**Product**

A standard-size digital servo for radio-controlled models: 1/10 cars and model helicopters. It turns an arm to the angle that the receiver asks for.

**Who needs it and why**

- Hobby drivers and pilots who replace a slow or worn servo and fit the new one themselves.
- They buy from our web shop. Most returns in this class are for stripped gears, sloppy centring or a servo that doesn't fit.

**Must fit**

- Mount opening 41 x 20.5 mm, relieved at one end for the lead
- Four mounting points on 48 x 10 mm, with rubber grommets of 4.3 mm neck pushed in from the ends
- Arms with the 25-tooth, 5.9 mm spline and an M3 screw
- Receiver pins 0.64 mm square at 2.54 mm pitch; lead at least 250 mm
- 4.8 to 6.0 V; pulses of 1 to 2 ms at up to 333 Hz

**Targets, at 6 V**

- Stall torque 0.98 N m for about a second, on arms as short as 10 mm; 0.33 N m lasting
- 60° in 0.07 s without load
- At least 70° each way by signal, with end stops beyond
- Play at the arm no more than 0.5°
- Height no more than 46 mm, spline included
- Mass no more than 65 g

**Use and handling**

- Outdoors in dry weather, 0 to 40 °C, with dust and grit. No waterproofing is asked.
- Survives a 1 m drop in its retail box.
- The owner can reach the gears with a screwdriver, without soldering or glue.

**Making**

- 30,000 a year
- The maker is a precision small-parts shop. Its finest gear cutter is module 0.3, and its plastic mouldings hold 0.13 mm.

---

**What the arm asks of the motor**

60° in 0.07 s is about 143 rpm. With 0.98 N m at stall, the most power the arm can draw is 0.98 x 15.0 / 4 = 3.7 W, at half speed. The opening is 20.5 mm wide, so a 17 mm motor is about the largest that stands upright in a walled case. I have one made to order: 7 mN m at stall, 5 A, 29,300 rpm. The ratio is then 206 : 1, and 7 mN m x 206 x 0.7 gives 1.0 N m if the gears pass 70%.

The rotor's inertia appears at the arm multiplied by 206², about 42,000. An iron core inside the same winding would turn with it and add to that, so the motor is coreless.

**Getting 206 : 1 into 17.8 mm**

With 1.2 mm walls the case is 17.8 x 37.9 mm inside. Three stages would need 5.9 : 1 on average. Even at module 0.3 with a ten-tooth pinion, that is a 59-tooth wheel about 18 mm over its tips, which doesn't go in. Four stages do: 10:46, 12:48, 15:45 and 11:41. The first three are module 0.3, the last module 0.4.

Laid out in a row, the centre distances of 8.4, 9.0, 9.0 and 10.4 mm add up to 36.8 mm, and the output wheel's radius brings that past 45 mm. So I fold the train. Gears A and C share one 2 mm pin at y = -0.2. Gear B turns on a second pin at y = -9.2, almost over the motor at y = -8.6. The motor pinion runs under a hood in the deck, the post for gear B's pin stands on that hood, and wheel B is a hat that covers both. Gears A and C share 0.15 mm of end float, and gear B has 0.15 mm of its own.

The last mesh decides the materials. Stall torque over the 8.2 mm pitch radius is 120 N on a 3.6 mm face, and the contact pressure comes to about 1,480 MPa. That calls for case-hardened steel, so pinion C and the output gear are 16MnCr5 at 58 HRC. Pinion B sees about 780 MPa and can be 42CrMo4 as supplied. Pinion A is phosphor bronze, and its collar is the thrust face on which gear C stands. The three wheels are 7075 aluminium, hard anodised, to keep mass and inertia down. Each is pressed on its pinion's knurled spigot, whose crests stand 0.08 mm over the bore.

**Holding the output over a sensor**

The position sensor should sit on the output axis, because a geared one would add its own play. A 10 mm potentiometer hangs under the deck and its shaft passes up into the output gear. A lower bearing on a stub below the gear would need a hollow stub and height of its own. It goes inside the gear's hub instead, round a hollow boss on the deck, which saves part of that height. An acetal coupler in the gear grips the flatted shaft with two sprung jaws, so there is no play in the feedback and the gear still lifts off by hand.

Both bearings are 6 x 10 x 3 mm, with centres 8.65 mm apart. Stall on a 10 mm arm is 98 N, acting about 13.9 mm above the lower bearing's centre. The upper bearing takes 98 x 13.9 / 8.65 = 157 N, plus some 32 N from the mesh: 190 N against a static rating of 218 N. That margin is thin: a link that pulls 2.5 mm higher uses it up, and so does an arm of about 8.5 mm.

The output gear is turned, broached for the spline, hobbed, hardened, ground at its bearing seats and nickel plated. Its weakest section in twist is the 5.2 mm groove under the spline, round the M3 thread, at about 40 MPa. A 2 mm spring pin in its upper face meets two lugs in the cover at 100° each way. The signal asks for 80° at most.

**Seats finer than the mould**

At 30,000 a year the top cover, gear deck and bottom cover are moulded in glass-filled nylon. The moulds hold 0.13 mm, while the gear axes need 0.03 mm. Machining whole housings from metal would meet that, but with far more cutting. Instead, deck and top cover are moulded with stock at the joint face and the gear seats, then milled in one set-up each. Two 2 mm dowels beside the last mesh carry the alignment from deck to cover. Brass bushes hold the pin ends without play, except the lower end of gear B's pin, which is pressed into its post.

**Heat**

At 0.33 N m the motor draws about 1.7 A. Its 1.2 ohm winding loses 3.5 W, and the bridge brings that to about 4 W. A plastic middle section 1.2 mm thick round the motor would add some 18 K to the winding: 3.5 W through 1.2 mm, over about 780 mm² at 0.3 W/m K. I use an extruded 6063 sleeve with the motor seat bored to 17.1 mm, so the outer wall becomes the radiator. Over about 0.006 m² of case, 4 W still means a rise of roughly 60 K. In 40 °C air that is too hot to touch, so a thermistor sits on the board, 0.7 mm from the motor and just below the sleeve's seat wall, for the controller to cut the current by. What it reads when the case stands at 65 °C is to be measured on a loaded servo.

**Board, lead and closing up**

The board lies flat under the motor, soldered to its two terminals, with a foam pad beneath. Three 1.5 mm cores leave through a rubber grommet that the closing case squeezes on to them. Three thin wires rise to the potentiometer with enough slack to swing the board out.

Assembly builds on the deck: one bush, the dowels and the gear pins, then potentiometer and motor from below. Gear A drops on its pin, then gear B, the output with the potentiometer centred, and gear C. The top cover goes on its dowels and the sleeve slides over the motor. The board is soldered, and the bottom cover closes the case. Four 2 x 28 mm screws from below clamp the whole stack and form their threads in the top cover. With them out, the cover lifts off and the gears are free, with no soldering. The sleeve and bottom cover are loose then too, and the plastic threads won't take endless reopening.

**Against the brief**

Release waits for the cut-back by temperature, which is firmware still to be written and tried, for the nylon's swelling and the life of wheel C's teeth to be worked out, and for the buyer's answers on speed and lasting torque.

- **Opening:** met. The case is 20.2 x 40.3 mm, 40.4 with the end label, in an opening of 20.5 x 41 mm; the grommet stands out 1.8 mm into the relief.
- **Mounting points, spline, M3 screw and plug:** met as drawn, with 4.3 mm holes on 48 x 10 mm, 25 teeth on 5.9 mm, an M3 thread, and sockets for 0.64 mm pins at 2.54 mm.
- **Lead:** met, about 295 mm outside the case where 250 mm is asked.
- **Supply and signal:** to be tested. The position loop and current cut-back are firmware still to be written, and the plug's 5 A peak rating equals the stall current. A reversing motor can draw more, so the firmware must cap it at 5 A.
- **Stall torque:** 1.0 N m by calculation, to be tested, since the motor's ratings are estimates. It may last only about a second, and on a 10 mm arm the upper bearing stays within its rating only if the link sits low. One that pulls more than about 1 mm above the spline needs a stronger upper bearing.
- **Lasting torque:** missed without a fan; to be tested. In 40 °C air the case would reach about 100 °C, which is the design's hardest limit, and bare metal burns at a touch from about 65 °C. With the thermistor's reading, the controller must cut the current before that, which leaves some 0.33 x √(25 / 60) = 0.21 N m; will the buyer accept a fan for the rest?
- **Speed:** missed from rest. 29,300 / 206 gives 60° in 0.07 s at full speed, with nothing left for the drag of gears and grease. The run-up from rest comes on top; how much is to be tested with the same motor. A faster winding would draw more than the plug's 5 A at stall: will the buyer accept the time that the test shows?
- **Travel:** 80° by signal and 100° to the stops. The geometry meets it; a hard run into the stops is to be tested.
- **Play:** missed at the worst limits with the usual pinion C. As drawn it is 0.44°, of which the teeth give 0.25°. A seat 0.015 mm out opens the last mesh by 0.011 mm, or 0.08° more, and the other three meshes, with their seats out as well, add 0.04°. That makes 0.56°, so each servo needs a play test. Those that fail get a pinion C with teeth 0.01 mm thicker, which takes back 0.07° and leaves 0.49°, and are tested again for play and free running. It can't go into every servo: a seat 0.015 mm out the other way closes the last mesh by 0.011 mm, and the thicker teeth leave only 0.01 mm there. The nylon also swells with moisture and heat, which opens the meshes; how far must be worked out before release.
- **Height:** met, 41.3 mm of the 46 mm allowed.
- **Mass:** to be weighed. The specification aims at 52.4 g; my tally with steel gears is nearer 57 g. Both are under 65 g.
- **Dust:** to be tested. There are only lips, bearing shields and the grommet, and no water seal.
- **Drop:** to be tested. It is about 0.6 J.
- **Stripped gears:** not shown yet. At stall wheel C's aluminium teeth bear the same 780 MPa as pinion B. Their life is to be worked out and tested; if it falls short, wheel C must be steel.
- **Gear access:** met, four screws.
- **Volume:** to be tested on the line. Pinion C's bore is lapped on a pin by hand after hardening, and that bench work is the likely bottleneck.

design.py (build123d, millimetres) builds the pieces and their assembly, and ends with product, the parts list, where each made piece names the folder of its shop programs. Its other words: bodies: what moves as one, the first standing still; joins: how the copies of a body hold; joints: a tree, each at 0 in the pose drawn; flexible: thin and springy; stops: copies that meet at the end of a range; couples: gears, screws, belts and cables; cables: drawn only; order: each copy with the way it comes from, and how far; show: about six seconds of the product at work; yearly: how many are made in a year; spec: the ratings, loads, sizes and flows of such a product; drives: what moves each axis; tolerances: datums, sizes and fits that matter, by piece. Part 1 of 2:

FILE: design.py
"""Standard-size digital servo: coreless motor, four spur stages, 25-tooth output spline."""
import math
from collections import namedtuple

from build123d import *


# Case. x runs across it, y toward the lead, z up the output; Z_ names are heights above the base.
CASE_W, CASE_L, CASE_H = 20.2, 40.3, 37.2
CASE_R = 0.8
WALL = 1.2
DRAFT = 1
Z_SLEEVE, Z_DECK, Z_COVER = 5.8, 20.4, 23.4
INNER_W, INNER_L = CASE_W - 2 * WALL, CASE_L - 2 * WALL
LIP_T, LIP_H, LIP_PLAY = 0.85, 1.0, 0.05  # the lips that locate the case parts on each other
COVER_PLAY = 0.15  # round the deck's upper lip, which only keeps dust out
DOWEL_X, DOWEL_Y, DOWEL_L, DOWEL_BOSS_R = 8.1, 3.7, 6.0, 1.7  # two dowels beside the last mesh set the top cover on the deck
DOWEL_PLACES = [(side * DOWEL_X, DOWEL_Y) for side in (-1, 1)]
SIDE_LIP_Y, SIDE_LIP_L, END_LIP_L = 10.0, 8.0, 8.0
SCREW_X, SCREW_Y = 7.75, 17.75
SCREW_D, SCREW_L, SCREW_HOLE, SCREW_PILOT = 2.0, 28.0, 2.3, 1.6
SCREW_BOSS_R = 2.0
SCREW_PLACES = [(sx * SCREW_X, sy * SCREW_Y) for sx in (-1, 1) for sy in (-1, 1)]

# Gears. A gear's teeth begin at height z, are face wide and are cut thin by so much for backlash
# Teeth, pins and bearings together leave 0.44 degrees of play at the output.
# Gears that overlap without meshing lie 0.4 or more apart, and each gear floats by END_PLAY.
Gear = namedtuple("Gear", "module teeth shift z face thin")
PRESSURE_ANGLE = 20
COAT, PLATING = 0.025, 0.003  # hard anodising, half of which grows on each flank of the wheels; nickel on the output gear
MOTOR_PINION = Gear(0.3, 10, 0.45, 22.4, 2.0, 0.015)
WHEEL_A = Gear(0.3, 46, -0.45, 22.9, 1.2, 0.065 + COAT)  # small enough to drop on its pin between post and pedestal
PINION_A = Gear(0.3, 12, 0.4, 24.1, 1.95, 0.015)
WHEEL_B = Gear(0.3, 48, -0.4, 24.5, 1.4, 0.025 + COAT)
PINION_B = Gear(0.3, 15, 0.45, 30.1, 2.85, 0.01)
WHEEL_C = Gear(0.3, 45, -0.45, 30.55, 2.2, 0.02 + COAT)
PINION_C = Gear(0.4, 11, 0.36, 26.35, 4.2, 0.01)
OUTPUT = Gear(0.4, 41, -0.36, 26.5, 3.6, 0.01 + 2 * PLATING)
END_PLAY = 0.15  # of each gear and of the output
SPIGOT_A, SPIGOT_B, SPIGOT_C = 3.0, 3.9, 3.6  # reamed bores of the wheels
# Each pinion's spigot is turned to its wheel's bore and straight-knurled; the crests rise over that size, bite into the wheel and carry the torque.
KNURL_PITCH, KNURL_RISE = 0.3, 0.08  # the spigots are drawn plain at their crests
PROUD_A, PROUD_C = 0.1, 0.2  # the spigots stand proud of their wheels as thrust faces
COLLAR_D, COLLAR_H = 3.0, 0.3  # the bronze thrust collar on pinion A, on which gear C stands
JOURNAL_B = 1.2  # pinion B runs on below its wheel's web, so that its long bore keeps the hat from cocking
HAT_D, HAT_BORE, HAT_WEB = 9.8, 8.0, 1.3  # wheel B's crown, which covers the post
PIN_D, PIN_BORE = 2.0, 2.01  # lapped pins in reamed bores
PIN_SEAT = PIN_D - 0.02  # a pin's press fit in the deck
SPIGOT_BORE = 2.03  # wider inside the spigots of A and C, which the press closes by up to 0.02
LEAD_IN, BREAK = 0.3, 0.1
LEAD_SLOPE = 0.1  # what a spigot's lead-in takes off its radius


def centres(pinion, wheel):
    return pinion.module * (pinion.teeth + wheel.teeth) / 2


def tip_d(gear):
    return gear.module * (gear.teeth + 2 + 2 * gear.shift)


def root_d(gear):
    return tip_d(gear) - 4.5 * gear.module


def top(gear):
    return gear.z + gear.face


# Axes
Y_OUT = 10.2
Y_MID = Y_OUT - centres(PINION_C, OUTPUT)
Y_POST = Y_MID - centres(PINION_A, WHEEL_B)
Y_MOTOR = Y_MID - centres(MOTOR_PINION, WHEEL_A)
TRAVEL = 100  # degrees each way to the stops; the signal asks for 80 at most

# Output. The spline is the 25T servo standard, a 90 degree V serration 5.9 across, with an M3 arm screw.
SPLINE_TEETH, SPLINE_D, SPLINE_ROOT_D, SPLINE_L = 25, 5.9, 5.35, 4.2
SPLINE_ANGLE, SPLINE_LAND = 90, 0.1  # between the flanks of a groove; the flat on a tooth's tip
Z_SPLINE = 41.3  # its top
SPLINE_NOSE_D, SPLINE_NOSE_H = 5.1, 0.8
RUN_OUT_D, RUN_OUT_W = 5.2, 0.7  # the groove under the spline, where the broach's chips break off
ARM_SCREW_D, ARM_SCREW_PITCH, ARM_SCREW_DEPTH, ARM_DRILL_DEPTH = 3.0, 0.5, 5.0, 6.6  # depths
ARM_SINK_D = 3.4
SHOULDER_D, Z_SHOULDER = 6.6, 33.1
# Both bearings are MR106, static rating 218 N. At stall on a 10 mm arm the lower one bears 150 N and the upper one 190.
BEARING_BORE, BEARING_D, BEARING_W = 6.0, 10.0, 3.0
Z_LOWER, Z_UPPER = 24.6, Z_SHOULDER + END_PLAY
UPPER_SEAT, LOWER_SEAT = BEARING_D - 0.02, BEARING_D - 0.01  # light press fits of the outer rings
HUB_D = 11.6  # under the wheel, round the lower bearing
RING_RELIEF, RELIEF_D = 0.2, 9.0  # keeps the recess's floor off the inner ring
Z_COUPLER = Z_LOWER + BEARING_W + RING_RELIEF
KEY_W, KEY_L, Z_KEY = 4.0, 7.8, 29.3  # the pocket for the potentiometer's coupler
GATE_ROOM_W, GATE_ROOM_L, GATE_ROOM_H = 3.0, 8.6, 0.8  # at both its ends, for the stub of the coupler's gate
SHAFT_ROOM_D, Z_SHAFT_ROOM = 3.5, 30.8  # above it, for the end of the potentiometer's shaft
# The coupler's two jaws stand clear of the pocket and spring on the blade with about 10 N each, so that the feedback has no play.
COUPLER_PRESS, COUPLER_GRIP, JAW_T, JAW_L = 0.04, 0.14, 0.8, 6.0
STOP_R, STOP_D, STOP_L, STOP_WALL = 5.7, 2.0, 4.0, 0.4  # a coiled spring pin as it sits; free, it is 2.2 across
Z_STOP = top(OUTPUT) - STOP_L / 2

# Top cover
Z_EAVE, Z_RIDGE = 32.2, 34.6
EDGE_R, RIDGE_R = 0.4, 10.0
Z_EAR, EAR_T, EAR_W, EAR_SPAN, EAR_R = 25.1, 2.4, 20.0, 54.0, 2.0
MOUNT_X, MOUNT_Y, MOUNT_D, MOUNT_SLOT = 5.0, 24.0, 4.3, 2.4  # standard servo pattern, 48 x 10
MOUNT_FLARE = 8  # of each flank of the slots, toward their mouths
RIB_T, RIB_H = 1.2, 2.1
BOSS_D, BOSS_SLOPE, BOSS_FOOT_R = 14.4, 5, 0.6
GROOVE_IN, GROOVE_OUT, GROOVE_DEPTH = 8.7, 11.2, 0.15
SHAFT_HOLE = 6.3
Z_HUMP, HUMP_W, HUMP_R, HUMP_EDGE_R, HUMP_FOOT_R = 36.0, 14.2, 2.4, 0.5, 0.3
HUMP_END, HUMP_KNEE, HUMP_KNEE_R = -14.6, 4.6, 1.5  # y of its end, and of where its sides turn in toward the boss
HUMP_SIDE_SLOPE, HUMP_END_SLOPE = 21, 36
LABEL_W, LABEL_L, LABEL_R, LABEL_Y, LABEL_T = 12.2, 16.0, 1.3, -5.7, 0.1
TRACK_R, Z_TRACK, LUG_T, Z_LUG = 6.9, 32.6, 3.0, 30.6  # the stop pin's track and its two ends
GEAR_GAP = 0.25  # round the tips of the wheels
BUSH_D, BUSH_L, BUSH_BOSS_D, BUSH_PROUD = 3.5, 1.6, 6.0, 0.1  # reamed to the pins' own size, a push fit without play
BUSH_KNURL = 0.04  # drawn at the knurl's mean diameter; its crests stand 0.2 further out
Z_TOP_BUSH, Z_DECK_BUSH = top(PINION_B) + END_PLAY, WHEEL_A.z - PROUD_A - BUSH_L
Z_CEILING = Z_TOP_BUSH + BUSH_PROUD
PIN_ROOM_D, PIN_ROOM_H, DOWEL_DEPTH = 2.4, 0.45, 4.5  # beyond the bushes, and the dowels' holes

# Gear deck
DECK_T = 1.4
Z_FLOOR = Z_DECK + DECK_T
HOOD_D, Z_HOOD_ROOF, Z_HOOD = 7.0, 24.65, 25.9
POST_D = 4.5
Z_POST = PINION_B.z - HAT_WEB - JOURNAL_B
PEDESTAL_D, POT_HOLE = 6.9, 3.3
Z_PEDESTAL = Z_LOWER + BEARING_W - 0.1
DECK_RIB_T, Z_DECK_RIB = 1.0, 24.2
CENTRE_PIN_L, POST_PIN_L, Z_POST_PIN = 13.8, 9.8, 25.2

# Motor
MOTOR_D, MOTOR_L, MOTOR_BOSS_D, MOTOR_BOSS_H, MOTOR_SHAFT = 17.0, 17.0, 5.0, 1.0, 1.5
MOTOR_CAP_H, MOTOR_TAIL_D, MOTOR_PILOT_D = 2.0, 4.0, MOTOR_BOSS_D + 0.04
MOTOR_SCREW_X, MOTOR_SCREW_D, MOTOR_SCREW_L, MOTOR_SCREW_HOLE = 5.5, 1.6, 3.0, 1.8
MOTOR_TAB_X, MOTOR_TAB_D = 5.0, 1.0
MOTOR_KNURL_D = 1.58  # the straight knurl that bites into the pinion, drawn plain at its crests
SEAT_D, SEAT_OPEN = 17.1, 11.0  # the sleeve's motor seat, and its opening toward the end wall
CHANNEL_D, SECTION_R = 2.4, 0.3

# Potentiometer
POT_W, POT_H, POT_SHAFT, POT_BLADE, POT_LUG_T = 10.0, 5.0, 3.0, 2.0, 0.8
Z_BLADE, Z_POT_TOP = Z_COUPLER - 0.6, Z_SHAFT_ROOM - 0.5
POT_SCREW_Y, POT_SCREW_D, POT_SCREW_L, POT_PILOT = 16.9, 1.7, 5.0, 1.35
POT_PIN_X, POT_PIN_PITCH, POT_PIN_L = -4.0, 2.0, 1.5
POCKET_H = 1.6

# Bottom cover, board and pad
FLOOR_T = 1.1
FOOT_R = 1.6
NOTCH_R, NOTCH_H = 2.2, 1.7
# The board may sit 2 degrees askew on the motor's terminals; its corners are cut back to clear columns and ribs even so.
BOARD_W, BOARD_L, BOARD_T, BOARD_NOTCH_R = 15.6, 34.4, 0.8, 4.0
Z_BOARD = Z_DECK - MOTOR_L - BOARD_T
COLUMN_R, COLUMN_FOOT_R, SIDE_RIB_Y = 2.6, 3.1, 14.85
Z_LEDGE, LEDGE_Y, LEDGE_L = Z_BOARD - 0.2, 12.9, 1.9  # under the board's free end
LEAD_PAD_Y, LEAD_PAD_PITCH, LEAD_HOLE = 15.3, 2.0, 1.0
POT_PAD_X, POT_WIRE_HOLE, MOTOR_TAB_HOLE = -6.3, 0.7, 1.2
SENSOR_L, SENSOR_W, SENSOR_H, SENSOR_Y = 1.6, 0.8, 0.8, 1.0  # the thermistor, on the board beside the motor
PAD_W, PAD_L, PAD_R, PAD_T, PAD_Y = 14.0, 6.0, 1.0, 2.0, -10.2  # the board squeezes it by a quarter
SERIAL_W, SERIAL_H, SERIAL_R, SERIAL_X, Z_SERIAL = 10.2, 9.0, 0.5, 1.2, 6.6

# Lead and grommet
CORE_D = 1.5
Z_LEAD = Z_BOARD + BOARD_T + CORE_D / 2
GROMMET_W, GROMMET_NECK, GROMMET_OUT, GROMMET_IN, Z_GROMMET = 8.2, 6.4, 1.8, 0.9, 2.5
GROMMET_SQUEEZE = 0.2  # a side; the shut case presses the grommet's neck on the lead
WIRE_D, WIRE_BEND, WIRE_SLACK, Z_WIRE = 0.8, 2.6, 3.5, 9.5  # the potentiometer's wires and their loop
LEAD_RUN = [(-0.2, 27, 4, 0), (-3.3, 33, 3.4, 5), (-10.7, 39, 2.8, 5), (-18, 40.8, 3, 0), (-29.5, 40.1, 4.5, -10), (-41, 39.7, 6, -20),
            (-51, 40.2, 7, -15), (-61, 41.5, 8, 5), (-69, 41.6, 8, 25), (-74.7, 38.9, 7.5, 55), (-78.8, 33.4, 7, 75), (-81.5, 25.3, 6, 85),
            (-82.3, 16.3, 5, 90), (-81.4, 6.6, 3.8, 90), (-79.7, -1.5, 2.6, 90), (-75.8, -6.8, 2.3, 105), (-69.7, -8.6, 2.8, 105),
            (-62, -9, 5, 105), (-54.5, -7.3, 8, 105), (-47.8, -2.3, 11, 100), (-42.5, 5.7, 14, 95), (-40, 15, 16, 90),
            (-41.8, 24.7, 17, 80), (-47, 32.2, 17, 75), (-54, 36.4, 17, 75), (-61.6, 38.2, 16, 75), (-71, 37.2, 14.5, 75),
            (-79.5, 33.2, 12.5, 80), (-86, 25.5, 10, 100), (-88.7, 16, 7.5, 115), (-87.4, 6.5, 5, 125), (-83.4, -2.6, 3.1, 128)]

# Plug: JR servo standard, three sockets at 2.54 for 0.64 square pins
PLUG_L, PLUG_W, PLUG_T, PLUG_PITCH, PLUG_KEY = 13.7, 7.9, 2.5, 2.54, 0.6
COLLAR_L, COLLAR_PROUD = 4.0, 0.15
SOCKET_W, SOCKET_FROM, SOCKET_TO = 1.7, 2.5, 12.9
WINDOW_X, WINDOW_L = 7.6, 1.4
PLUG_X, PLUG_Y, PLUG_HEADING, PLUG_RISE, PLUG_ROLL = -75.4, -10.8, -30, 24.5, 124

LOW = (Align.CENTER, Align.CENTER, Align.MIN)
HIGH = (Align.CENTER, Align.CENTER, Align.MAX)


def level(z):
    return Plane.XY.offset(z)


def slope(degrees):
    return math.tan(math.radians(degrees))


def corners(radius):
    """The case's four corners, out from a circle of this radius round each screw."""
    with BuildSketch() as plan:
        with Locations(*[(x + math.copysign(radius, x), y + math.copysign(radius, y)) for x, y in SCREW_PLACES]):
            RectangleRounded(4 * radius, 4 * radius, radius)
    return plan.sketch


def dowel_bosses(radius):
    """Round each dowel, and from there out through the side wall."""
    with BuildSketch() as plan:
        with Locations(*[(x + math.copysign(radius, x), y) for x, y in DOWEL_PLACES]):
            SlotOverall(4 * radius, 2 * radius)
    return plan.sketch


def sleeve_lips():
    """Three lips that stand just inside the sleeve's walls."""
    with BuildSketch() as plan:
        with Locations(*[(side * (INNER_W / 2 - 2 * LIP_PLAY - LIP_T / 2), SIDE_LIP_Y) for side in (-1, 1)]):
            Rectangle(LIP_T, SIDE_LIP_L)
        with Locations((0, -INNER_L / 2 + 2 * LIP_PLAY + LIP_T / 2)):
            Rectangle(END_LIP_L, LIP_T)
    return plan.sketch


def roof(drop=0):
    """All that lies under the top cover's shoulder, which falls from the output to both ends."""
    ridge, over = Z_RIDGE - drop, 1.1
    eaves = [(Y_OUT + (end * CASE_L / 2 - Y_OUT) * over, ridge - (Z_RIDGE - Z_EAVE) * over) for end in (1, -1)]
    with BuildPart() as under:
        with BuildSketch(Plane.YZ) as gable:
            Polygon((eaves[1][0], Z_DECK), (eaves[0][0], Z_DECK), eaves[0], (Y_OUT, ridge), eaves[1], align=None)
            fillet(gable.vertices().sort_by(Axis.Y)[-1], RIDGE_R - drop)
        extrude(amount=CASE_W, both=True)
    return under.part


def hump(wall=0):
    """The tapered hump over gears B and C, or the room that lies a wall inside it."""
    with BuildPart() as body:
        for z in (Z_EAVE - wall - 0.5, Z_HUMP - wall):
            side = (Z_HUMP - z) * slope(HUMP_SIDE_SLOPE) - wall / math.cos(math.radians(HUMP_SIDE_SLOPE))
            end = HUMP_END - (Z_HUMP - z) * slope(HUMP_END_SLOPE) + wall / math.cos(math.radians(HUMP_END_SLOPE))
            half, knee = HUMP_W / 2 + side, HUMP_KNEE + side / 4
            with BuildSketch(level(z)) as plan:
                Polygon((-half, end), (half, end), (half, knee), (half / 2, Y_OUT), (-half / 2, Y_OUT), (-half, knee), align=None)
                fillet(plan.vertices().group_by(Axis.Y)[0], HUMP_R + side)
                fillet([v for v in plan.vertices() if abs(v.Y - knee) < 0.01], HUMP_KNEE_R + side)
        loft(ruled=True)
        if not wall:
            fillet(body.edges().group_by(Axis.Z)[-1], HUMP_EDGE_R)
    return body.part


def gear_room():
    """The hollow of the top cover."""
    with BuildPart() as room:
        with BuildSketch(level(Z_COVER + LIP_H + 0.1)):
            Rectangle(INNER_W, INNER_L)
        extrude(amount=Z_RIDGE - Z_COVER, taper=DRAFT * 0.6)
        extrude(Pos(0, 0, Z_RIDGE) * corners(SCREW_BOSS_R + 0.1), amount=Z_COVER - Z_RIDGE, taper=DRAFT * 0.6, mode=Mode.SUBTRACT)
        add(roof(WALL), mode=Mode.INTERSECT)
        with BuildSketch(level(Z_COVER)):  # takes the deck's lip
            Rectangle(INNER_W, INNER_L)
            add(corners(SCREW_BOSS_R - COVER_PLAY), mode=Mode.SUBTRACT)
        extrude(amount=LIP_H + 0.1)
        add(hump(WALL))
        extrude(Pos(0, 0, Z_COVER) * dowel_bosses(DOWEL_BOSS_R - 0.05), amount=Z_RIDGE - Z_COVER, taper=-DRAFT * 0.6, mode=Mode.SUBTRACT)
        with Locations((0, Y_OUT, Z_LUG)):  # the stop pin's track
            Cylinder(TRACK_R, Z_TRACK - Z_LUG, align=LOW)
        with BuildSketch(level(Z_CEILING)):  # housings of the upper bearing and the two bushes
            with Locations((0, Y_OUT)):
                Circle(BEARING_D / 2 + 1.5 * WALL)
            with Locations((0, Y_MID), (0, Y_POST)):
                Circle(BUSH_BOSS_D / 2)
            with Locations((0, (Y_OUT + Y_POST) / 2)):
                Rectangle(WALL, Y_OUT - Y_POST)
        extrude(amount=CASE_H - Z_CEILING, mode=Mode.SUBTRACT)
        with Locations((0, Y_MID, Z_LUG)):
            Cylinder(tip_d(WHEEL_C) / 2 + GEAR_GAP, Z_CEILING - Z_LUG, align=LOW)
        with BuildSketch(level(Z_LUG)):  # the lugs that end the track
            for side in (-1, 1):
                with Locations(Location((0, Y_OUT), 90 - side * TRAVEL)):
                    with Locations((BEARING_D / 2 + 0.05, -side * (STOP_D + LUG_T) / 2)):
                        Rectangle(CASE_W / 3, LUG_T, align=(Align.MIN, Align.CENTER))
                        with Locations((LUG_T - WALL / 3, 0)):  # cored beside the wall, against sink
                            Circle(LUG_T / 5, mode=Mode.SUBTRACT)
            with Locations((0, Y_MID)):
                Circle(tip_d(WHEEL_C) / 2 + GEAR_GAP, mode=Mode.SUBTRACT)
        extrude(amount=Z_HUMP - Z_LUG, mode=Mode.SUBTRACT)
        with Locations((0, Y_OUT, Z_TRACK)):
            Cone(UPPER_SEAT / 2 + LEAD_IN, UPPER_SEAT / 2, Z_UPPER - Z_TRACK + LEAD_IN, align=LOW)
        with Locations((0, Y_OUT, Z_UPPER)):
            Cylinder(UPPER_SEAT / 2, BEARING_W, align=LOW)
            Cylinder(GROOVE_IN / 2 - 0.2, BEARING_W + 0.15, align=LOW)
            Cylinder(SHAFT_HOLE / 2, CASE_H - Z_UPPER, align=LOW)
        with Locations((0, Y_MID, Z_TOP_BUSH), (0, Y_POST, Z_TOP_BUSH)):
            Cylinder(BUSH_D / 2, BUSH_L, align=LOW)
            Cylinder(PIN_ROOM_D / 2, BUSH_L + PIN_ROOM_H, align=LOW)
        with Locations(*[(x, y, Z_COVER) for x, y in DOWEL_PLACES]):
            Cylinder(PIN_BORE / 2, DOWEL_DEPTH, align=LOW)
            Cone(SCREW_PILOT / 2, SCREW_PILOT / 2 - 0.15, Z_TRACK - Z_COVER, align=LOW)  # cored on, against sink
            Cone(PIN_BORE / 2 + LEAD_SLOPE, PIN_BORE / 2, LEAD_IN, align=LOW)
        with Locations(*[(x, y, Z_COVER) for x, y in SCREW_PLACES]):
            Cylinder(SCREW_PILOT / 2, Z_EAVE - 1 - Z_COVER, align=LOW)
            Cone(SCREW_D / 2 + BREAK, SCREW_PILOT / 2, 0.5, align=LOW)
    return room.part


def ears():
    """Both mounting ears with their open holes, and the rib on each."""
    with BuildPart() as pair:
        with BuildSketch(level(Z_EAR)) as plan:
            RectangleRounded(EAR_W, EAR_SPAN, EAR_R)
            with GridLocations(2 * MOUNT_X, 2 * MOUNT_Y, 2, 2):
                Circle(MOUNT_D / 2, mode=Mode.SUBTRACT)
            with PolarLocations(0, 2):
                with Locations((-MOUNT_X, -EAR_SPAN / 2), (MOUNT_X, -EAR_SPAN / 2)):
                    reach = EAR_SPAN / 2 - MOUNT_Y
                    Trapezoid(MOUNT_SLOT + reach * slope(MOUNT_FLARE), reach, 90 - MOUNT_FLARE, align=(Align.CENTER, Align.MIN), mode=Mode.SUBTRACT)
            fillet([v for v in plan.vertices() if abs(v.Y) > MOUNT_Y + 1 and abs(abs(v.X) - MOUNT_X) < MOUNT_SLOT], EDGE_R)
        extrude(amount=EAR_T)
        fillet(pair.edges().group_by(Axis.Z)[-1], EDGE_R / 2)
        Box(CASE_W, CASE_L - CASE_R * 1.5, Z_HUMP, align=LOW, mode=Mode.SUBTRACT)
        with BuildSketch(Plane.YZ):
            with Locations((0, Z_EAR + EAR_T)):
                Polygon((-EAR_SPAN / 2 + 0.2, 0), (EAR_SPAN / 2 - 0.2, 0), (CASE_L / 2 - 0.2, RIB_H), (-CASE_L / 2 + 0.2, RIB_H), align=None)
        extrude(amount=RIB_T / 2, both=True)
    return pair.part


def make_top_cover():
    room, shoulder, crown, pair = gear_room(), roof(), hump(), ears()
    with BuildPart() as cover:
        with BuildSketch(level(Z_EAR)) as outline:
            RectangleRounded(CASE_W, CASE_L, CASE_R)
        extrude(amount=Z_HUMP - Z_EAR, taper=DRAFT * 0.6)
        add(shoulder, mode=Mode.INTERSECT)
        fillet([e for e in cover.edges() if e.bounding_box().min.Z > Z_EAVE - 0.1 and math.hypot(e.center().X, e.center().Y - Y_OUT) > BOSS_D / 2], EDGE_R)
        extrude(outline.sketch, amount=Z_COVER - Z_EAR)
        with Locations((0, Y_OUT, Z_EAVE)):
            Cone(BOSS_D / 2 + (CASE_H - Z_EAVE) * slope(BOSS_SLOPE), BOSS_D / 2, CASE_H - Z_EAVE, align=LOW)
        fillet(cover.edges(Select.NEW), BOSS_FOOT_R)
        add(crown)
        fillet(cover.edges(Select.NEW), HUMP_FOOT_R)
        fillet(cover.edges().group_by(Axis.Z)[-1], EDGE_R / 2)
        with BuildSketch(level(CASE_H)):
            with Locations((0, Y_OUT)):
                Circle(GROOVE_OUT / 2)
                Circle(GROOVE_IN / 2, mode=Mode.SUBTRACT)
        extrude(amount=-GROOVE_DEPTH, mode=Mode.SUBTRACT)
        with BuildSketch(level(Z_HUMP)):
            with Locations((0, LABEL_Y)):
                RectangleRounded(LABEL_W + 0.2, LABEL_L + 0.2, LABEL_R + 0.1)
        extrude(amount=-LABEL_T, mode=Mode.SUBTRACT)
        add(pair)
        add(room, mode=Mode.SUBTRACT)
    return cover.part


def deck_rooms():
    """The room for the motor's boss and pinion under the deck's post, and the bore for the potentiometer's shaft."""
    with BuildPart() as room:
        with Locations((0, Y_OUT, Z_DECK)):
            Cone(POT_HOLE / 2 + 0.1, POT_HOLE / 2 - 0.05, Z_PEDESTAL - Z_DECK, align=LOW)
        with Locations((0, Y_MOTOR, Z_DECK)):
            Cylinder(MOTOR_PILOT_D / 2, DECK_T, align=LOW)
        with Locations((0, Y_MOTOR, Z_FLOOR)):
            Cone(MOTOR_PILOT_D / 2, tip_d(MOTOR_PINION) / 2 + LEAD_IN, Z_HOOD_ROOF - Z_FLOOR, align=LOW)
    return room.part


def make_gear_deck():
    room = deck_rooms()
    clear_of_a = tip_d(WHEEL_A) / 2 + 0.15
    with BuildPart() as deck:
        with BuildSketch(level(Z_DECK)):
            RectangleRounded(CASE_W, CASE_L, CASE_R)
        extrude(amount=Z_COVER - Z_DECK, taper=DRAFT)
        with BuildSketch(level(Z_COVER)):  # the lip inside the top cover
            Rectangle(INNER_W - 2 * COVER_PLAY, INNER_L - 2 * COVER_PLAY)
        extrude(amount=LIP_H)
        chamfer(deck.edges().group_by(Axis.Z)[-1], LEAD_IN)
        with BuildSketch(level(Z_COVER)):  # the cover's screw and dowel bosses stand on the deck's
            add(corners(SCREW_BOSS_R))
            add(dowel_bosses(SCREW_BOSS_R))
        extrude(amount=LIP_H, mode=Mode.SUBTRACT)
        with BuildSketch(level(Z_FLOOR)):  # the tray
            Rectangle(INNER_W - 2 * (COVER_PLAY + LIP_T), INNER_L - 2 * (COVER_PLAY + LIP_T))
            add(corners(SCREW_BOSS_R), mode=Mode.SUBTRACT)
            add(dowel_bosses(DOWEL_BOSS_R), mode=Mode.SUBTRACT)
        extrude(amount=Z_COVER + LIP_H - Z_FLOOR, mode=Mode.SUBTRACT)
        with Locations((0, Y_OUT, Z_FLOOR)):  # pedestal of the lower bearing
            Cone(PEDESTAL_D / 2 + 0.1, PEDESTAL_D / 2, Z_LOWER - Z_FLOOR, align=LOW)
        with BuildSketch(level(Z_FLOOR)):  # its ribs, and the boss of the potentiometer's screw
            with Locations((0, Y_OUT)):
                Rectangle(INNER_W - 2 * LIP_T, DECK_RIB_T)
                Rectangle(DECK_RIB_T, POT_SCREW_Y - Y_OUT, align=(Align.CENTER, Align.MIN))
            with Locations((0, POT_SCREW_Y)):
                Circle(POT_SCREW_D)
        extrude(amount=Z_DECK_RIB - Z_FLOOR)
        with Locations((0, Y_POST, Z_FLOOR)):  # hood over the motor pinion, and on it the post of gear B
            Cone(HOOD_D / 2 + 0.1, HOOD_D / 2, Z_HOOD - Z_FLOOR, align=LOW)
        with Locations((0, Y_POST, Z_HOOD)):
            Cone(POST_D / 2 + 0.05, POST_D / 2, Z_POST - Z_HOOD, align=LOW)
        with Locations((0, Y_MID, Z_FLOOR)):  # nothing overhangs wheel A
            Cone(clear_of_a - 0.05, clear_of_a + 0.02, Z_POST - Z_FLOOR, align=LOW, mode=Mode.SUBTRACT)
            Cylinder(BUSH_BOSS_D / 2 + 0.3, Z_DECK_BUSH + BUSH_L - BUSH_PROUD - Z_FLOOR, align=LOW)
        with Locations((0, Y_OUT, Z_LOWER)):
            Cylinder(BEARING_BORE / 2, Z_PEDESTAL - LEAD_IN - Z_LOWER, align=LOW)
        with Locations((0, Y_OUT, Z_PEDESTAL)):
            Cone(BEARING_BORE / 2, BEARING_BORE / 2 - LEAD_IN / 2, LEAD_IN, align=HIGH)
        with BuildSketch(level(Z_DECK)):
            add(sleeve_lips())
        extrude(amount=-LIP_H)
        with BuildSketch(level(Z_DECK)):  # pocket of the potentiometer, open toward its lug
            with Locations((0, Y_OUT)):
                RectangleRounded(POT_W + 0.1 + 2 * LIP_T, POT_W + 0.1 + 2 * LIP_T, LIP_T)
                Rectangle(POT_W + 0.1, POT_W + 0.1, mode=Mode.SUBTRACT)
                Rectangle(POT_W / 2, POT_W, align=(Align.CENTER, Align.MIN), mode=Mode.SUBTRACT)
        extrude(amount=-POCKET_H)
        add(room, mode=Mode.SUBTRACT)
        with Locations((0, Y_MID, Z_DECK_BUSH)):
            Cylinder(BUSH_D / 2, BUSH_L, align=LOW, mode=Mode.SUBTRACT)
        with Locations((0, Y_POST, Z_POST)):  # seat of gear B's pin
            Cylinder(PIN_SEAT / 2, Z_POST - Z_POST_PIN, align=HIGH, mode=Mode.SUBTRACT)
        with Locations((0, Y_POST, Z_POST), *[(x, y, Z_COVER) for x, y in DOWEL_PLACES]):
            Cone(PIN_SEAT / 2, PIN_SEAT / 2 + LEAD_SLOPE, LEAD_IN, align=HIGH, mode=Mode.SUBTRACT)
        with BuildSketch(level(Z_DECK)):
            with Locations(*SCREW_PLACES):
                Circle(SCREW_HOLE / 2)
            with Locations((-MOTOR_SCREW_X, Y_MOTOR), (MOTOR_SCREW_X, Y_MOTOR)):
                Circle(MOTOR_SCREW_HOLE / 2)
            with Locations((0, POT_SCREW_Y)):
                Circle(POT_PILOT / 2)
            with Locations(*DOWEL_PLACES):
                Circle(PIN_SEAT / 2)
        extrude(amount=Z_LOWER - Z_DECK, mode=Mode.SUBTRACT)
    return deck.part


def sleeve_extrusion(seat_d):
    """The extruded section: a bay for the electrics, the motor's seat, and a screw channel in each corner."""
    with BuildSketch() as rooms:
        with Locations((0, INNER_L / 2)):
            Rectangle(INNER_W, INNER_L / 2 - Y_MOTOR, align=(Align.CENTER, Align.MAX))
        add(corners(CHANNEL_D / 2 + 1), mode=Mode.SUBTRACT)
        with Locations((0, Y_MOTOR)):
            Circle(SEAT_D / 2 + WALL, mode=Mode.SUBTRACT)
            Circle(seat_d / 2)
            Rectangle(SEAT_OPEN, INNER_L / 2 + Y_MOTOR, align=(Align.CENTER, Align.MAX))
        with GridLocations(0, 2 * SCREW_Y, 1, 2):
            SlotCenterToCenter(2 * SCREW_X, CHANNEL_D)
    with BuildPart() as extrusion:
        with BuildSketch():
            RectangleRounded(CASE_W, CASE_L, CASE_R)
            add(rooms.sketch, mode=Mode.SUBTRACT)
        extrude(amount=Z_DECK - Z_SLEEVE)
        uprights = extrusion.edges().filter_by(Axis.Z)
        fillet([e for e in uprights if Y_MOTOR + 1 < e.center().Y < Y_MID and abs(e.center().X) < CASE_W / 2 - 0.1], 2 * SECTION_R)
        uprights = extrusion.edges().filter_by(Axis.Z)
        fillet([e for e in uprights if abs(abs(e.center().Y) - SCREW_Y + CHANNEL_D / 2) < 0.01 and abs(e.center().X) < SCREW_X - 0.1], SECTION_R)
    return extrusion.part


def make_sleeve():
    extrusion = sleeve_extrusion(SEAT_D)
    with BuildPart() as sleeve:
        add(extrusion)
        with Locations((0, Y_MOTOR, Z_DECK - Z_SLEEVE)):  # lead-in for the motor
            Cone(SEAT_D / 2, SEAT_D / 2 + LEAD_IN, LEAD_IN, align=HIGH, mode=Mode.SUBTRACT)
    return sleeve.part


def locating_rib():
    """A rib on a wall that lies at x = 0; its head stands up into the sleeve."""
    inner, outer, head = -2 * LIP_PLAY - LIP_T, -2 * LIP_PLAY, Z_SLEEVE + LIP_H
    with BuildPart() as rib:
        with BuildSketch(Plane.XZ):
            Polygon((inner - 0.1, FLOOR_T), (0.2, FLOOR_T), (0.2, Z_SLEEVE), (outer, Z_SLEEVE), (outer, head - LEAD_IN), (outer - LEAD_IN, head),
                    (inner + LEAD_IN / 2, head), (inner, head - LEAD_IN), align=None)
        extrude(amount=LIP_T / 2, both=True)
    return rib.part


def make_bottom_cover():
    rib = locating_rib()
    with BuildPart() as cover:
        with BuildSketch(level(Z_SLEEVE)):
            RectangleRounded(CASE_W, CASE_L, CASE_R)
        extrude(amount=NOTCH_H - Z_SLEEVE, taper=DRAFT)
        inset = 2 * (Z_SLEEVE - NOTCH_H) * slope(DRAFT)
        with BuildPart(mode=Mode.PRIVATE) as foot:  # the rounded underside, notched for the screw heads
            Box(CASE_W - inset, CASE_L - inset, NOTCH_H, align=LOW)
            fillet(foot.edges().group_by(Axis.Z)[0], FOOT_R)
            extrude(corners(NOTCH_R), amount=NOTCH_H, mode=Mode.SUBTRACT)
        add(foot.part)
        with BuildSketch(level(Z_LEDGE)):
            Rectangle(INNER_W - 0.1, INNER_L - 0.1)
            add(corners(COLUMN_R), mode=Mode.SUBTRACT)
        extrude(amount=Z_SLEEVE - Z_LEDGE, taper=-DRAFT * 0.6, mode=Mode.SUBTRACT)
        with BuildPart(mode=Mode.SUBTRACT) as well:  # under the board
            with BuildSketch(level(FLOOR_T)):
                Rectangle(INNER_W - 0.1, INNER_L - 0.1)
                add(corners(COLUMN_FOOT_R), mode=Mode.SUBTRACT)
            extrude(amount=Z_LEDGE - FLOOR_T)
            fillet(well.edges().group_by(Axis.Z)[0], FOOT_R - WALL)
        with Locations(Location((INNER_W / 2, SIDE_RIB_Y), 0), Location((-INNER_W / 2, SIDE_RIB_Y), 180),
                       *[Location((side * END_LIP_L / 2, -INNER_L / 2), -90) for side in (-1, 1)]):
            add(rib)
        with Locations(*[(side * (INNER_W - LEDGE_L) / 2, LEDGE_Y, FLOOR_T) for side in (-1, 1)]):
            Box(LEDGE_L, LIP_T, Z_LEDGE - FLOOR_T, align=LOW)
        with Locations((0, CASE_L / 2, Z_GROMMET)):
            Box(GROMMET_NECK, 2 * WALL + 1, Z_SLEEVE, align=LOW, mode=Mode.SUBTRACT)
        with Locations(*[(x, y, NOTCH_H) for x, y in SCREW_PLACES]):
            Cylinder(SCREW_HOLE / 2, Z_SLEEVE, align=LOW, mode=Mode.SUBTRACT)
    return cover.part


def tooth_gaps(gear):
    """What the hob takes away round a spur gear's involute teeth; one tooth points along +x."""
    pressure, pitch_r = math.radians(PRESSURE_ANGLE), gear.module * gear.teeth / 2
    base_r, root_r, tip_r = pitch_r * math.cos(pressure), root_d(gear) / 2, tip_d(gear) / 2 + 0.01
    thick = gear.module * (math.pi / 2 + 2 * gear.shift * math.tan(pressure)) - gear.thin

    def flank(r, side, tooth=0):
        roll = math.acos(min(base_r / r, 1))
        half = thick / (2 * pitch_r) + math.tan(pressure) - pressure - math.tan(roll) + roll
        angle = 2 * math.pi * tooth / gear.teeth + side * half
        return r * math.cos(angle), r * math.sin(angle)

    start = max(base_r, root_r)
    with BuildLine() as pitch:
        for side in (-1, 1):
            ThreePointArc(*[flank(r, side) for r in (start, start + 0.45 * (tip_r - start), tip_r)])
            if start > root_r:
                Line(flank(root_r, side), flank(start, side))
        Line(flank(tip_r, -1), flank(tip_r, 1))
        Line(flank(root_r, 1), flank(root_r, -1, 1))
    teeth = Wire([edge.rotate(Axis.Z, 360 * k / gear.teeth) for k in range(gear.teeth) for edge in pitch.edges()])
    return Face(Wire.make_circle(tip_r + gear.module), [teeth])


def turned(profile):
    """A blank turned about z from its half section of (radius, z) corners."""
    with BuildPart() as blank:
        with BuildSketch(Plane.XZ):
            Polygon(*profile, align=None)
        revolve(axis=Axis.Z)
    return blank.part


def spur_gear(gear, profile):
    """A turned blank with its teeth cut from z = 0 up."""
    blank, gaps = turned(profile), tooth_gaps(gear)
    with BuildPart() as wheel:
        add(blank)
        extrude(gaps, amount=gear.face, dir=(0, 0, 1), mode=Mode.SUBTRACT)
    return wheel.part


def pinion_profile(gear, spigot):
    """Teeth from z = 0 up; spigot holds the corners of what lies under them, from the bore outward."""
    bore, tip = PIN_BORE / 2, tip_d(gear) / 2
    return [*spigot, (tip, 0), (tip, gear.face - BREAK), (tip - BREAK, gear.face), (bore + BREAK, gear.face), (bore, gear.face - BREAK)]


def spigot_profile(wheel_bore, length):
    """The knurled spigot that is pressed into a flat wheel."""
    outside = (wheel_bore + KNURL_RISE) / 2
    return [(PIN_BORE / 2, 0), (SPIGOT_BORE / 2, 0), (SPIGOT_BORE / 2, BREAK - length), (SPIGOT_BORE / 2 + BREAK, -length),
            (outside - LEAD_SLOPE, -length), (outside, LEAD_IN - length), (outside, 0)]


def pinion_a_profile():
    *teeth, _, _ = pinion_profile(PINION_A, spigot_profile(SPIGOT_A, WHEEL_A.face + PROUD_A))
    high = PINION_A.face + COLLAR_H
    return [*teeth, (COLLAR_D / 2, PINION_A.face), (COLLAR_D / 2, high), (PIN_BORE / 2 + BREAK, high), (PIN_BORE / 2, high - BREAK)]


def pinion_b_profile():
    bore, outside, low = PIN_BORE / 2, (SPIGOT_B + KNURL_RISE) / 2, -HAT_WEB - JOURNAL_B
    return pinion_profile(PINION_B, [(bore, low + BREAK), (bore + BREAK, low), (outside - LEAD_SLOPE, low), (outside, low + LEAD_IN), (outside, 0)])


def pinion_c_profile():
    return pinion_profile(PINION_C, spigot_profile(SPIGOT_C, WHEEL_C.face + PROUD_C))


def wheel_profile(gear, bore_d):
    bore, tip = bore_d / 2, tip_d(gear) / 2
    return [(bore, 0), (tip, 0), (tip, gear.face - BREAK), (tip - BREAK, gear.face), (bore + LEAD_IN, gear.face), (bore, gear.face - LEAD_IN)]


def hat_profile():
    bore, tip, high = SPIGOT_B / 2, tip_d(WHEEL_B) / 2, PINION_B.z - WHEEL_B.z
    return [(HAT_BORE / 2, 0), (tip, 0), (tip, WHEEL_B.face), (HAT_D / 2, WHEEL_B.face), (HAT_D / 2, high - LEAD_IN), (HAT_D / 2 - LEAD_IN, high),
            (bore + LEAD_IN, high), (bore, high - LEAD_IN), (bore, high - HAT_WEB), (HAT_BORE / 2, high - HAT_WEB)]


def make_motor_pinion():
    bore, tip, face = MOTOR_SHAFT / 2, tip_d(MOTOR_PINION) / 2, MOTOR_PINION.face
    return spur_gear(MOTOR_PINION, [(bore, 0), (tip, 0), (tip, face - LEAD_IN), (tip - LEAD_IN, face), (bore, face)])


def make_wheel_a():
    return spur_gear(WHEEL_A, wheel_profile(WHEEL_A, SPIGOT_A))


def make_pinion_a():
    return spur_gear(PINION_A, pinion_a_profile())


def make_wheel_b():
    return spur_gear(WHEEL_B, hat_profile())


def make_pinion_b():
    return spur_gear(PINION_B, pinion_b_profile())


def make_wheel_c():
    return spur_gear(WHEEL_C, wheel_profile(WHEEL_C, SPIGOT_C))


def make_pinion_c(thin=PINION_C.thin):
    """With thin at 0 it is the thicker pinion, for servos that fail the play test."""
    return spur_gear(PINION_C._replace(thin=thin), pinion_c_profile())


def recess_profile():
    """The underside of the output gear's blank, from the axis out to the hub's root; z from the underside of the teeth."""
    recess, hub, low = LOWER_SEAT / 2, HUB_D / 2, Z_LOWER - OUTPUT.z
    floor = low + BEARING_W
    return [(0, floor + RING_RELIEF), (RELIEF_D / 2, floor + RING_RELIEF), (RELIEF_D / 2, floor), (recess, floor), (recess, low + LEAD_IN),
            (recess + LEAD_IN, low), (hub - BREAK, low), (hub, low + BREAK), (hub, 0)]


def stem_profile():
    """Its upper side, from the wheel's tips up to the spline's nose."""
    tip, seat, spline = tip_d(OUTPUT) / 2, BEARING_BORE / 2, SPLINE_D / 2
    shoulder, neck, foot, high = (z - OUTPUT.z for z in (Z_SHOULDER, Z_UPPER + BEARING_W, Z_SPLINE - SPLINE_L, Z_SPLINE))
    run_out = [(spline, foot - RUN_OUT_W), (RUN_OUT_D / 2, foot - RUN_OUT_W), (RUN_OUT_D / 2, foot), (spline, foot)]
    return [(tip, 0), (tip, OUTPUT.face - BREAK), (tip - BREAK, OUTPUT.face), (SHOULDER_D / 2, OUTPUT.face), (SHOULDER_D / 2, shoulder), (seat, shoulder),
            (seat, neck), *run_out, (spline, high - SPLINE_NOSE_H), (SPLINE_NOSE_D / 2, high)]


def spline_groove():
    """The corners of one V groove, which opens toward +x and ends just outside the tips."""
    half = math.pi / SPLINE_TEETH - SPLINE_LAND / SPLINE_D
    x, y = SPLINE_D / 2 * math.cos(half), SPLINE_D / 2 * math.sin(half)
    mouth, root = [(r, y + (r - x) * slope(SPLINE_ANGLE / 2)) for r in (SPLINE_D / 2 + 0.02, SPLINE_ROOT_D / 2)]
    return [(mouth[0], -mouth[1]), (root[0], -root[1]), root, mouth]


def make_output_gear():
    high = Z_SPLINE - OUTPUT.z
    wheel = spur_gear(OUTPUT, [*recess_profile(), *stem_profile(), (0, high)])
    with BuildPart() as gear:
        add(wheel)
        with BuildSketch(level(high)):
            with PolarLocations(0, SPLINE_TEETH):
                Polygon(*spline_groove()[::-1], align=None)
        extrude(amount=-SPLINE_L, mode=Mode.SUBTRACT)
        with Locations((0, 0, high)):
            Cylinder(ARM_SCREW_D / 2, ARM_SCREW_DEPTH, align=HIGH, mode=Mode.SUBTRACT)
            Cylinder((ARM_SCREW_D - ARM_SCREW_PITCH) / 2, ARM_DRILL_DEPTH, align=HIGH, mode=Mode.SUBTRACT)
            Cone(ARM_SCREW_D / 2, ARM_SINK_D / 2, (ARM_SINK_D - ARM_SCREW_D) / 2, align=HIGH, mode=Mode.SUBTRACT)
        with BuildSketch(level(Z_COUPLER - OUTPUT.z)):
            SlotOverall(KEY_L, KEY_W, rotation=90)
        extrude(amount=Z_KEY - Z_COUPLER, mode=Mode.SUBTRACT)
        with BuildSketch(level(Z_COUPLER - OUTPUT.z)):
            SlotOverall(GATE_ROOM_L, GATE_ROOM_W, rotation=90)
        extrude(amount=GATE_ROOM_H, mode=Mode.SUBTRACT)
        Cylinder(SHAFT_ROOM_D / 2, Z_SHAFT_ROOM - OUTPUT.z, align=LOW, mode=Mode.SUBTRACT)
        with Locations((STOP_R, 0, Z_STOP - OUTPUT.z)):
            Cylinder(STOP_D / 2, STOP_L, align=LOW, mode=Mode.SUBTRACT)
    return gear.part


def coupler_window():
    """The window between the coupler's jaws, with its lead-in for the potentiometer's blade."""
    width = POT_BLADE - COUPLER_GRIP
    with BuildPart() as window:
        with BuildSketch():
            RectangleRounded(JAW_L, width, width / 4)
        extrude(amount=Z_KEY - Z_COUPLER)
        with BuildSketch(Plane.YZ):
            Trapezoid(width + 2 * LEAD_SLOPE, LEAD_IN, 90 - math.degrees(math.atan2(LEAD_SLOPE, LEAD_IN)), align=(Align.CENTER, Align.MIN))
        extrude(amount=POT_SHAFT / 2, both=True)
    return window.part


def make_feedback_coupler():
    """Its round ends are pressed into the pocket; its sides are the two jaws."""
    window = coupler_window()
    with BuildPart() as coupler:
        with BuildSketch():
            SlotOverall(KEY_L + COUPLER_PRESS, KEY_W + COUPLER_PRESS)
            Rectangle(2 * KEY_L, POT_BLADE - COUPLER_GRIP + 2 * JAW_T, mode=Mode.INTERSECT)
        extrude(amount=Z_KEY - Z_COUPLER)
        chamfer(coupler.edges().group_by(Axis.Z)[-1], LEAD_IN / 2)
        add(window, mode=Mode.SUBTRACT)
    return coupler.part


def bush_profile():
    bore, outside = PIN_D / 2, (BUSH_D + BUSH_KNURL) / 2
    return [(bore, 0), (outside - LEAD_SLOPE, 0), (outside, LEAD_IN), (outside, BUSH_L), (bore + LEAD_IN * slope(30), BUSH_L), (bore, BUSH_L - LEAD_IN)]


def make_pin_bush():
    return turned(bush_profile())


def board_outline():
    with BuildSketch() as outline:
        Rectangle(BOARD_W, BOARD_L)
        add(corners(BOARD_NOTCH_R), mode=Mode.SUBTRACT)
        with Locations((0, Y_MOTOR)):
            Circle(MOTOR_TAIL_D / 2 + 0.2, mode=Mode.SUBTRACT)
    return outline.sketch


def make_control_board():
    outline = board_outline()
    with BuildPart() as board:
        extrude(outline, amount=BOARD_T)
        with Locations((-MOTOR_TAB_X, Y_MOTOR), (MOTOR_TAB_X, Y_MOTOR)):
            Hole(MOTOR_TAB_HOLE / 2)
        with Locations((POT_PAD_X, Y_OUT)):
            with GridLocations(0, POT_PIN_PITCH, 1, 3):
                Hole(POT_WIRE_HOLE / 2)
        with Locations((0, LEAD_PAD_Y)):
            with GridLocations(LEAD_PAD_PITCH, 0, 3, 1):
                Hole(LEAD_HOLE / 2)
    return board.part


def make_lead_grommet():
    """Its origin lies on the lead's middle core, in the case's outer face."""
    with BuildPart() as grommet:
        with BuildSketch(level(Z_GROMMET - GROMMET_SQUEEZE - Z_LEAD)):
            with Locations((0, GROMMET_OUT / 2)):
                RectangleRounded(GROMMET_W, GROMMET_OUT, 0.5)
            with Locations((0, -WALL - 0.05 - GROMMET_IN / 2)):
                RectangleRounded(GROMMET_W, GROMMET_IN, 0.3)
            Rectangle(GROMMET_NECK + 2 * GROMMET_SQUEEZE, WALL + 0.05, align=(Align.CENTER, Align.MAX))
        extrude(amount=Z_SLEEVE - Z_GROMMET + 2 * GROMMET_SQUEEZE)
        with BuildSketch(Plane.XZ):
            SlotOverall(3 * CORE_D, CORE_D)
        extrude(amount=WALL + GROMMET_OUT, both=True, mode=Mode.SUBTRACT)
    return grommet.part


def die_cut(width, length, radius, thick):
    with BuildPart() as sheet:
        with BuildSketch():
            RectangleRounded(width, length, radius)
        extrude(amount=thick)
    return sheet.part


def make_insulating_pad():
    return die_cut(PAD_W, PAD_L, PAD_R, PAD_T)


def make_top_label():
    return die_cut(LABEL_W, LABEL_L, LABEL_R, LABEL_T)


def make_serial_label():
    return die_cut(SERIAL_W, SERIAL_H, SERIAL_R, LABEL_T)


# Bought parts


def make_motor_can():
    """Steel yoke with the fixed magnet inside it; the mounting face lies on z = 0."""
    with BuildPart() as can:
        Cylinder(MOTOR_D / 2, MOTOR_L - MOTOR_CAP_H, align=HIGH)
        chamfer(can.edges().group_by(Axis.Z)[-1], 0.4)
        Cylinder(MOTOR_BOSS_D / 2, MOTOR_BOSS_H, align=LOW)
        chamfer(can.edges().group_by(Axis.Z)[-1], 0.2)
        with Locations((0, 0, -3)):
            Cylinder(MOTOR_D / 2 - 1.2, MOTOR_L, align=HIGH, mode=Mode.SUBTRACT)
            Cylinder(MOTOR_D / 2 - 2.3, MOTOR_L - MOTOR_CAP_H - 4.6, align=HIGH)
        Hole(MOTOR_SHAFT / 2 + 0.02)
        with Locations((-MOTOR_SCREW_X, 0), (MOTOR_SCREW_X, 0)):
            Cylinder(MOTOR_SCREW_D / 2, 2.4, align=HIGH, mode=Mode.SUBTRACT)
    return can.part


def make_motor_rotor():
    """Shaft with its knurled end, commutator, resin disc and cup winding."""
    shaft, cup, disc, end = MOTOR_SHAFT / 2, MOTOR_D / 2 - 1.4, MOTOR_CAP_H - MOTOR_L + 0.3, top(MOTOR_PINION) - Z_DECK
    body = turned([(0, disc - 1.6), (1.2, disc - 1.6), (1.2, disc), (cup, disc), (cup, -3.4), (cup - 0.7, -3.4), (cup - 0.7, disc + 1),
                   (shaft, disc + 1), (shaft, end - 0.2), (shaft - 0.2, end), (0, end)])
    with BuildPart() as rotor:
        add(body)
        with Locations((0, 0, MOTOR_PINION.z - Z_DECK)):
            Cylinder(MOTOR_KNURL_D / 2, MOTOR_PINION.face - LEAD_IN, align=LOW)
    return rotor.part


def make_motor_brush_cap():
    with BuildPart() as cap:
        with Locations((0, 0, -MOTOR_L)):
            Cylinder(MOTOR_D / 2, MOTOR_CAP_H, align=LOW)
            Cylinder(MOTOR_TAIL_D / 2, BOARD_T, align=HIGH)
            with Locations((0, 0, 0.5)):
                Cylinder(2, MOTOR_CAP_H, align=LOW, mode=Mode.SUBTRACT)
            with Locations((-MOTOR_TAB_X, 0), (MOTOR_TAB_X, 0)):
                Cylinder(MOTOR_TAB_D / 2, 1, align=LOW, mode=Mode.SUBTRACT)
    return cap.part


def make_motor_terminal():
    with BuildPart() as tab:
        with Locations((0, 0, 1 - MOTOR_L)):
            Cylinder(MOTOR_TAB_D / 2, 1 + BOARD_T + 0.4, align=HIGH)
    return tab.part


def make_potentiometer_body():
    """Its mounting face lies on z = 0."""
    with BuildPart() as body:
        with BuildSketch():
            RectangleRounded(POT_W, POT_W, 0.8)
        extrude(amount=-POT_H)
        with BuildSketch():
            with Locations((0, POT_SCREW_Y - Y_OUT - 2)):
                SlotCenterToCenter(4, 3.4, rotation=90)
            with Locations((0, POT_SCREW_Y - Y_OUT)):
                Circle(POT_SCREW_D / 2 + 0.1, mode=Mode.SUBTRACT)
        extrude(amount=-POT_LUG_T)
        Cylinder(POT_SHAFT / 2 + 0.03, POT_H - 1, align=HIGH, mode=Mode.SUBTRACT)
        with Locations((POT_PIN_X, 0, -POT_H)):
            with GridLocations(0, POT_PIN_PITCH, 1, 3):
                Box(0.4, 1, POT_PIN_L, align=HIGH)
    return body.part


def make_potentiometer_shaft():
    with BuildPart() as shaft:
        with Locations((0, 0, 1 - POT_H)):
            Cylinder(POT_SHAFT / 2, Z_POT_TOP - Z_DECK + POT_H - 1, align=LOW)
        chamfer(shaft.edges().group_by(Axis.Z)[-1], LEAD_IN)
        with Locations((0, 0, Z_BLADE - Z_DECK)):
            with GridLocations(0, POT_BLADE + POT_SHAFT, 1, 2):
                Box(POT_SHAFT, POT_SHAFT, POT_H, align=LOW, mode=Mode.SUBTRACT)
    return shaft.part


def make_temperature_sensor():
    with BuildPart() as chip:
        Box(SENSOR_L, SENSOR_W, SENSOR_H, align=LOW)
    return chip.part


def bearing_ring(outer):
    """One ring of a miniature bearing; the outer one carries the balls and shields."""
    bore, outside, width = BEARING_BORE / 2, BEARING_D / 2, BEARING_W
    race, rim = bore + (outside - bore) * 0.26, outside - (outside - bore) * 0.26
    if not outer:
        return turned([(bore + BREAK, 0), (race, 0), (race, width), (bore + BREAK, width), (bore, width - BREAK), (bore, BREAK)])
    return turned([(rim, 0), (outside - BREAK, 0), (outside, BREAK), (outside, width - BREAK), (outside - BREAK, width), (rim, width),
                   (rim, width - 0.2), (race + 0.02, width - 0.2), (race + 0.02, 0.2), (rim, 0.2)])


def make_upper_bearing_inner():
    return bearing_ring(False)


def make_upper_bearing_outer():
    return bearing_ring(True)


def make_lower_bearing_inner():
    return bearing_ring(False)


def make_lower_bearing_outer():
    return bearing_ring(True)


def dowel(length):
    with BuildPart() as pin:
        Cylinder(PIN_D / 2, length, align=LOW)
        chamfer(pin.edges().filter_by(GeomType.CIRCLE), 0.2)
    return pin.part


def make_centre_pin():
    return dowel(CENTRE_PIN_L)

def make_post_pin():
    return dowel(POST_PIN_L)


def make_case_dowel():
    return dowel(DOWEL_L)


def make_stop_pin():
    with BuildPart() as pin:
        Cylinder(STOP_D / 2, STOP_L, align=LOW)
        chamfer(pin.edges().filter_by(GeomType.CIRCLE), 0.2)
        Hole(STOP_D / 2 - STOP_WALL)
    return pin.part


def pan_screw(d, length, head_d, head_h, point):
    with BuildPart() as screw:
        Cylinder(head_d / 2, head_h, align=LOW)
        fillet(screw.edges().group_by(Axis.Z)[-1], head_h / 2)
        Cylinder(d / 2, length - point, align=HIGH)
        with Locations((0, 0, point - length)):
            Cone(max(d / 2 - point, d / 10), d / 2, point, align=HIGH)
        with BuildSketch(level(head_h)):
            Rectangle(d, d / 4)
            Rectangle(d / 4, d)
        extrude(amount=-head_h / 2, mode=Mode.SUBTRACT)
    return screw.part


def make_case_screw():
    return pan_screw(SCREW_D, SCREW_L, 3.8, 1.66, 1.6)


def make_potentiometer_screw():
    return pan_screw(POT_SCREW_D, POT_SCREW_L, 3.2, 1.41, 1.36)


def make_motor_screw():
    return pan_screw(MOTOR_SCREW_D, MOTOR_SCREW_L, 3.2, 1.3, 0.2)


def make_plug_housing():
    """Along x from its rear; the latches lie on +z and the keying bevels on -z."""
    with BuildPart() as plug:
        Box(PLUG_L, PLUG_W, PLUG_T, align=(Align.MIN, Align.CENTER, Align.CENTER))
        chamfer(plug.edges().filter_by(Axis.X).group_by(Axis.Z)[0], PLUG_KEY)
        Box(COLLAR_L, PLUG_W + 2 * COLLAR_PROUD, PLUG_T + 2 * COLLAR_PROUD, align=(Align.MIN, Align.CENTER, Align.CENTER))
        with GridLocations(0, PLUG_PITCH, 1, 3):
            Box(SOCKET_TO, SOCKET_W, SOCKET_W, align=(Align.MIN, Align.CENTER, Align.CENTER), mode=Mode.SUBTRACT)
            Box(PLUG_L, 1, 1, align=(Align.MIN, Align.CENTER, Align.CENTER), mode=Mode.SUBTRACT)
            with Locations((PLUG_L, 0)):
                Box(0.6, 1.6, 1.6, mode=Mode.SUBTRACT)
            with Locations((WINDOW_X, 0)):
                Box(WINDOW_L, SOCKET_W + 0.2, PLUG_T, align=LOW, mode=Mode.SUBTRACT)
            with Locations(((COLLAR_L + WINDOW_X) / 2, 0, SOCKET_W / 2)):  # slits beside each latch
                with GridLocations(0, SOCKET_W - 0.1, 1, 2):
                    Box(WINDOW_X - COLLAR_L, 0.3, PLUG_T, align=LOW, mode=Mode.SUBTRACT)
    return plug.part


def make_plug_contact():
    with BuildPart() as contact:
        with Locations((SOCKET_FROM, 0)):
            Box(SOCKET_TO - SOCKET_FROM, SOCKET_W, SOCKET_W, align=(Align.MIN, Align.CENTER, Align.CENTER))
        with Locations((SOCKET_TO, 0)):
            Box(5, 0.64, 0.64, align=(Align.MAX, Align.CENTER, Align.CENTER), mode=Mode.SUBTRACT)
        with Locations((WINDOW_X, 0)):  # the barb that the latch holds
            Box(WINDOW_L, 1.2, PLUG_T / 2, align=LOW)
    return contact.part


def plug_place():
    turn = Rot(0, 0, PLUG_HEADING) * Rot(0, -PLUG_RISE, 0) * Rot(PLUG_ROLL, 0, 0)
    low = min((turn * Pos(0, y * (PLUG_W / 2 + COLLAR_PROUD), z * (PLUG_T / 2 + COLLAR_PROUD))).position.Z for y in (-1, 1) for z in (-1, 1))
    return Pos(PLUG_X, PLUG_Y, -low) * turn


def lead_core(side):
    """The way of one core from its pad on the board to its contact: side 1 is the signal, 0 plus, -1 ground."""
    run = [Vector(0, CASE_L / 2 + GROMMET_OUT, Z_LEAD), *[Vector(station[:3]) for station in LEAD_RUN], plug_place().position]
    way = [Vector(-side * LEAD_PAD_PITCH, LEAD_PAD_Y, Z_LEAD), Vector(-side * CORE_D, INNER_L / 2 - GROMMET_IN, Z_LEAD), run[0] - Vector(side * CORE_D, 0, 0)]
    points = [(point, Vector(0, 1, 0)) for point in way]
    for before, here, after, station in zip(run, run[1:], run[2:], LEAD_RUN):
        ahead = ((here - before).normalized() + (after - here).normalized()).normalized()
        across = Vector(0, 0, 1).cross(ahead).normalized().rotate(Axis((0, 0, 0), ahead), station[3])
        points.append((here + across * side * CORE_D, ahead))
    points += [((plug_place() * Pos(x, side * PLUG_PITCH)).position, plug_place().x_axis.direction) for x in (0, SOCKET_FROM)]
    return [["case", list(point), list(ahead)] for point, ahead in points]


def pot_wire(k):
    """From the board over the capacitor and back to its pin, slack enough to swing the board out."""
    upper = Z_WIRE + 2 * WIRE_BEND
    way = [(POT_PAD_X, Z_BOARD + BOARD_T, 0, 1), (POT_PAD_X, Z_WIRE - WIRE_BEND, 0, 1), (POT_PAD_X + WIRE_BEND, Z_WIRE, 1, 0), (WIRE_SLACK, Z_WIRE, 1, 0),
           (WIRE_SLACK + WIRE_BEND, Z_WIRE + WIRE_BEND, 0, 1), (WIRE_SLACK, upper, -1, 0), (POT_PIN_X + 0.2, upper, -1, 0)]
    return [["case", [x, Y_OUT + k * POT_PIN_PITCH, z], [along, 0, up]] for x, z, along, up in way]


def facing(gear, y, toward, tooth):
    """Places a gear on its axis with a tooth, or a gap, toward +y (1) or -y (-1)."""
    return Location((0, y, gear.z), 90 * toward + (0 if tooth else 180 / gear.teeth))


def upside_down(gear):
    return Pos(0, 0, gear.face) * Rot(180, 0, 0)


if __name__ == "__main__":
    bush, case_screw, motor_screw, terminal, contact = make_pin_bush(), make_case_screw(), make_motor_screw(), make_motor_terminal(), make_plug_contact()
    motor, case_dowel = Pos(0, Y_MOTOR, Z_DECK), make_case_dowel()
    assembly = Compound(children=[
        Location() * make_gear_deck(),  # Gear deck-1
        Location() * make_top_cover(),  # Top cover-1
        Pos(0, 0, Z_SLEEVE) * make_sleeve(),  # Sleeve-1
        Location() * make_bottom_cover(),  # Bottom cover-1
        *[Pos(x, y, NOTCH_H) * Rot(180, 0, 0) * case_screw for x, y in SCREW_PLACES],  # Case screw
        Pos(0, Y_MID, Z_DECK_BUSH) * bush,  # Pin bush-1
        *[Pos(0, y, Z_TOP_BUSH + BUSH_L) * Rot(180, 0, 0) * bush for y in (Y_MID, Y_POST)],  # Pin bush
        Pos(0, Y_MID, Z_DECK_BUSH) * make_centre_pin(),  # Centre pin-1
        Pos(0, Y_POST, Z_POST_PIN) * make_post_pin(),  # Post pin-1
        *[Pos(x, y, Z_DECK) * case_dowel for x, y in DOWEL_PLACES],  # Case dowel
        motor * make_motor_can(),  # Motor can-1
        motor * make_motor_rotor(),  # Motor rotor-1
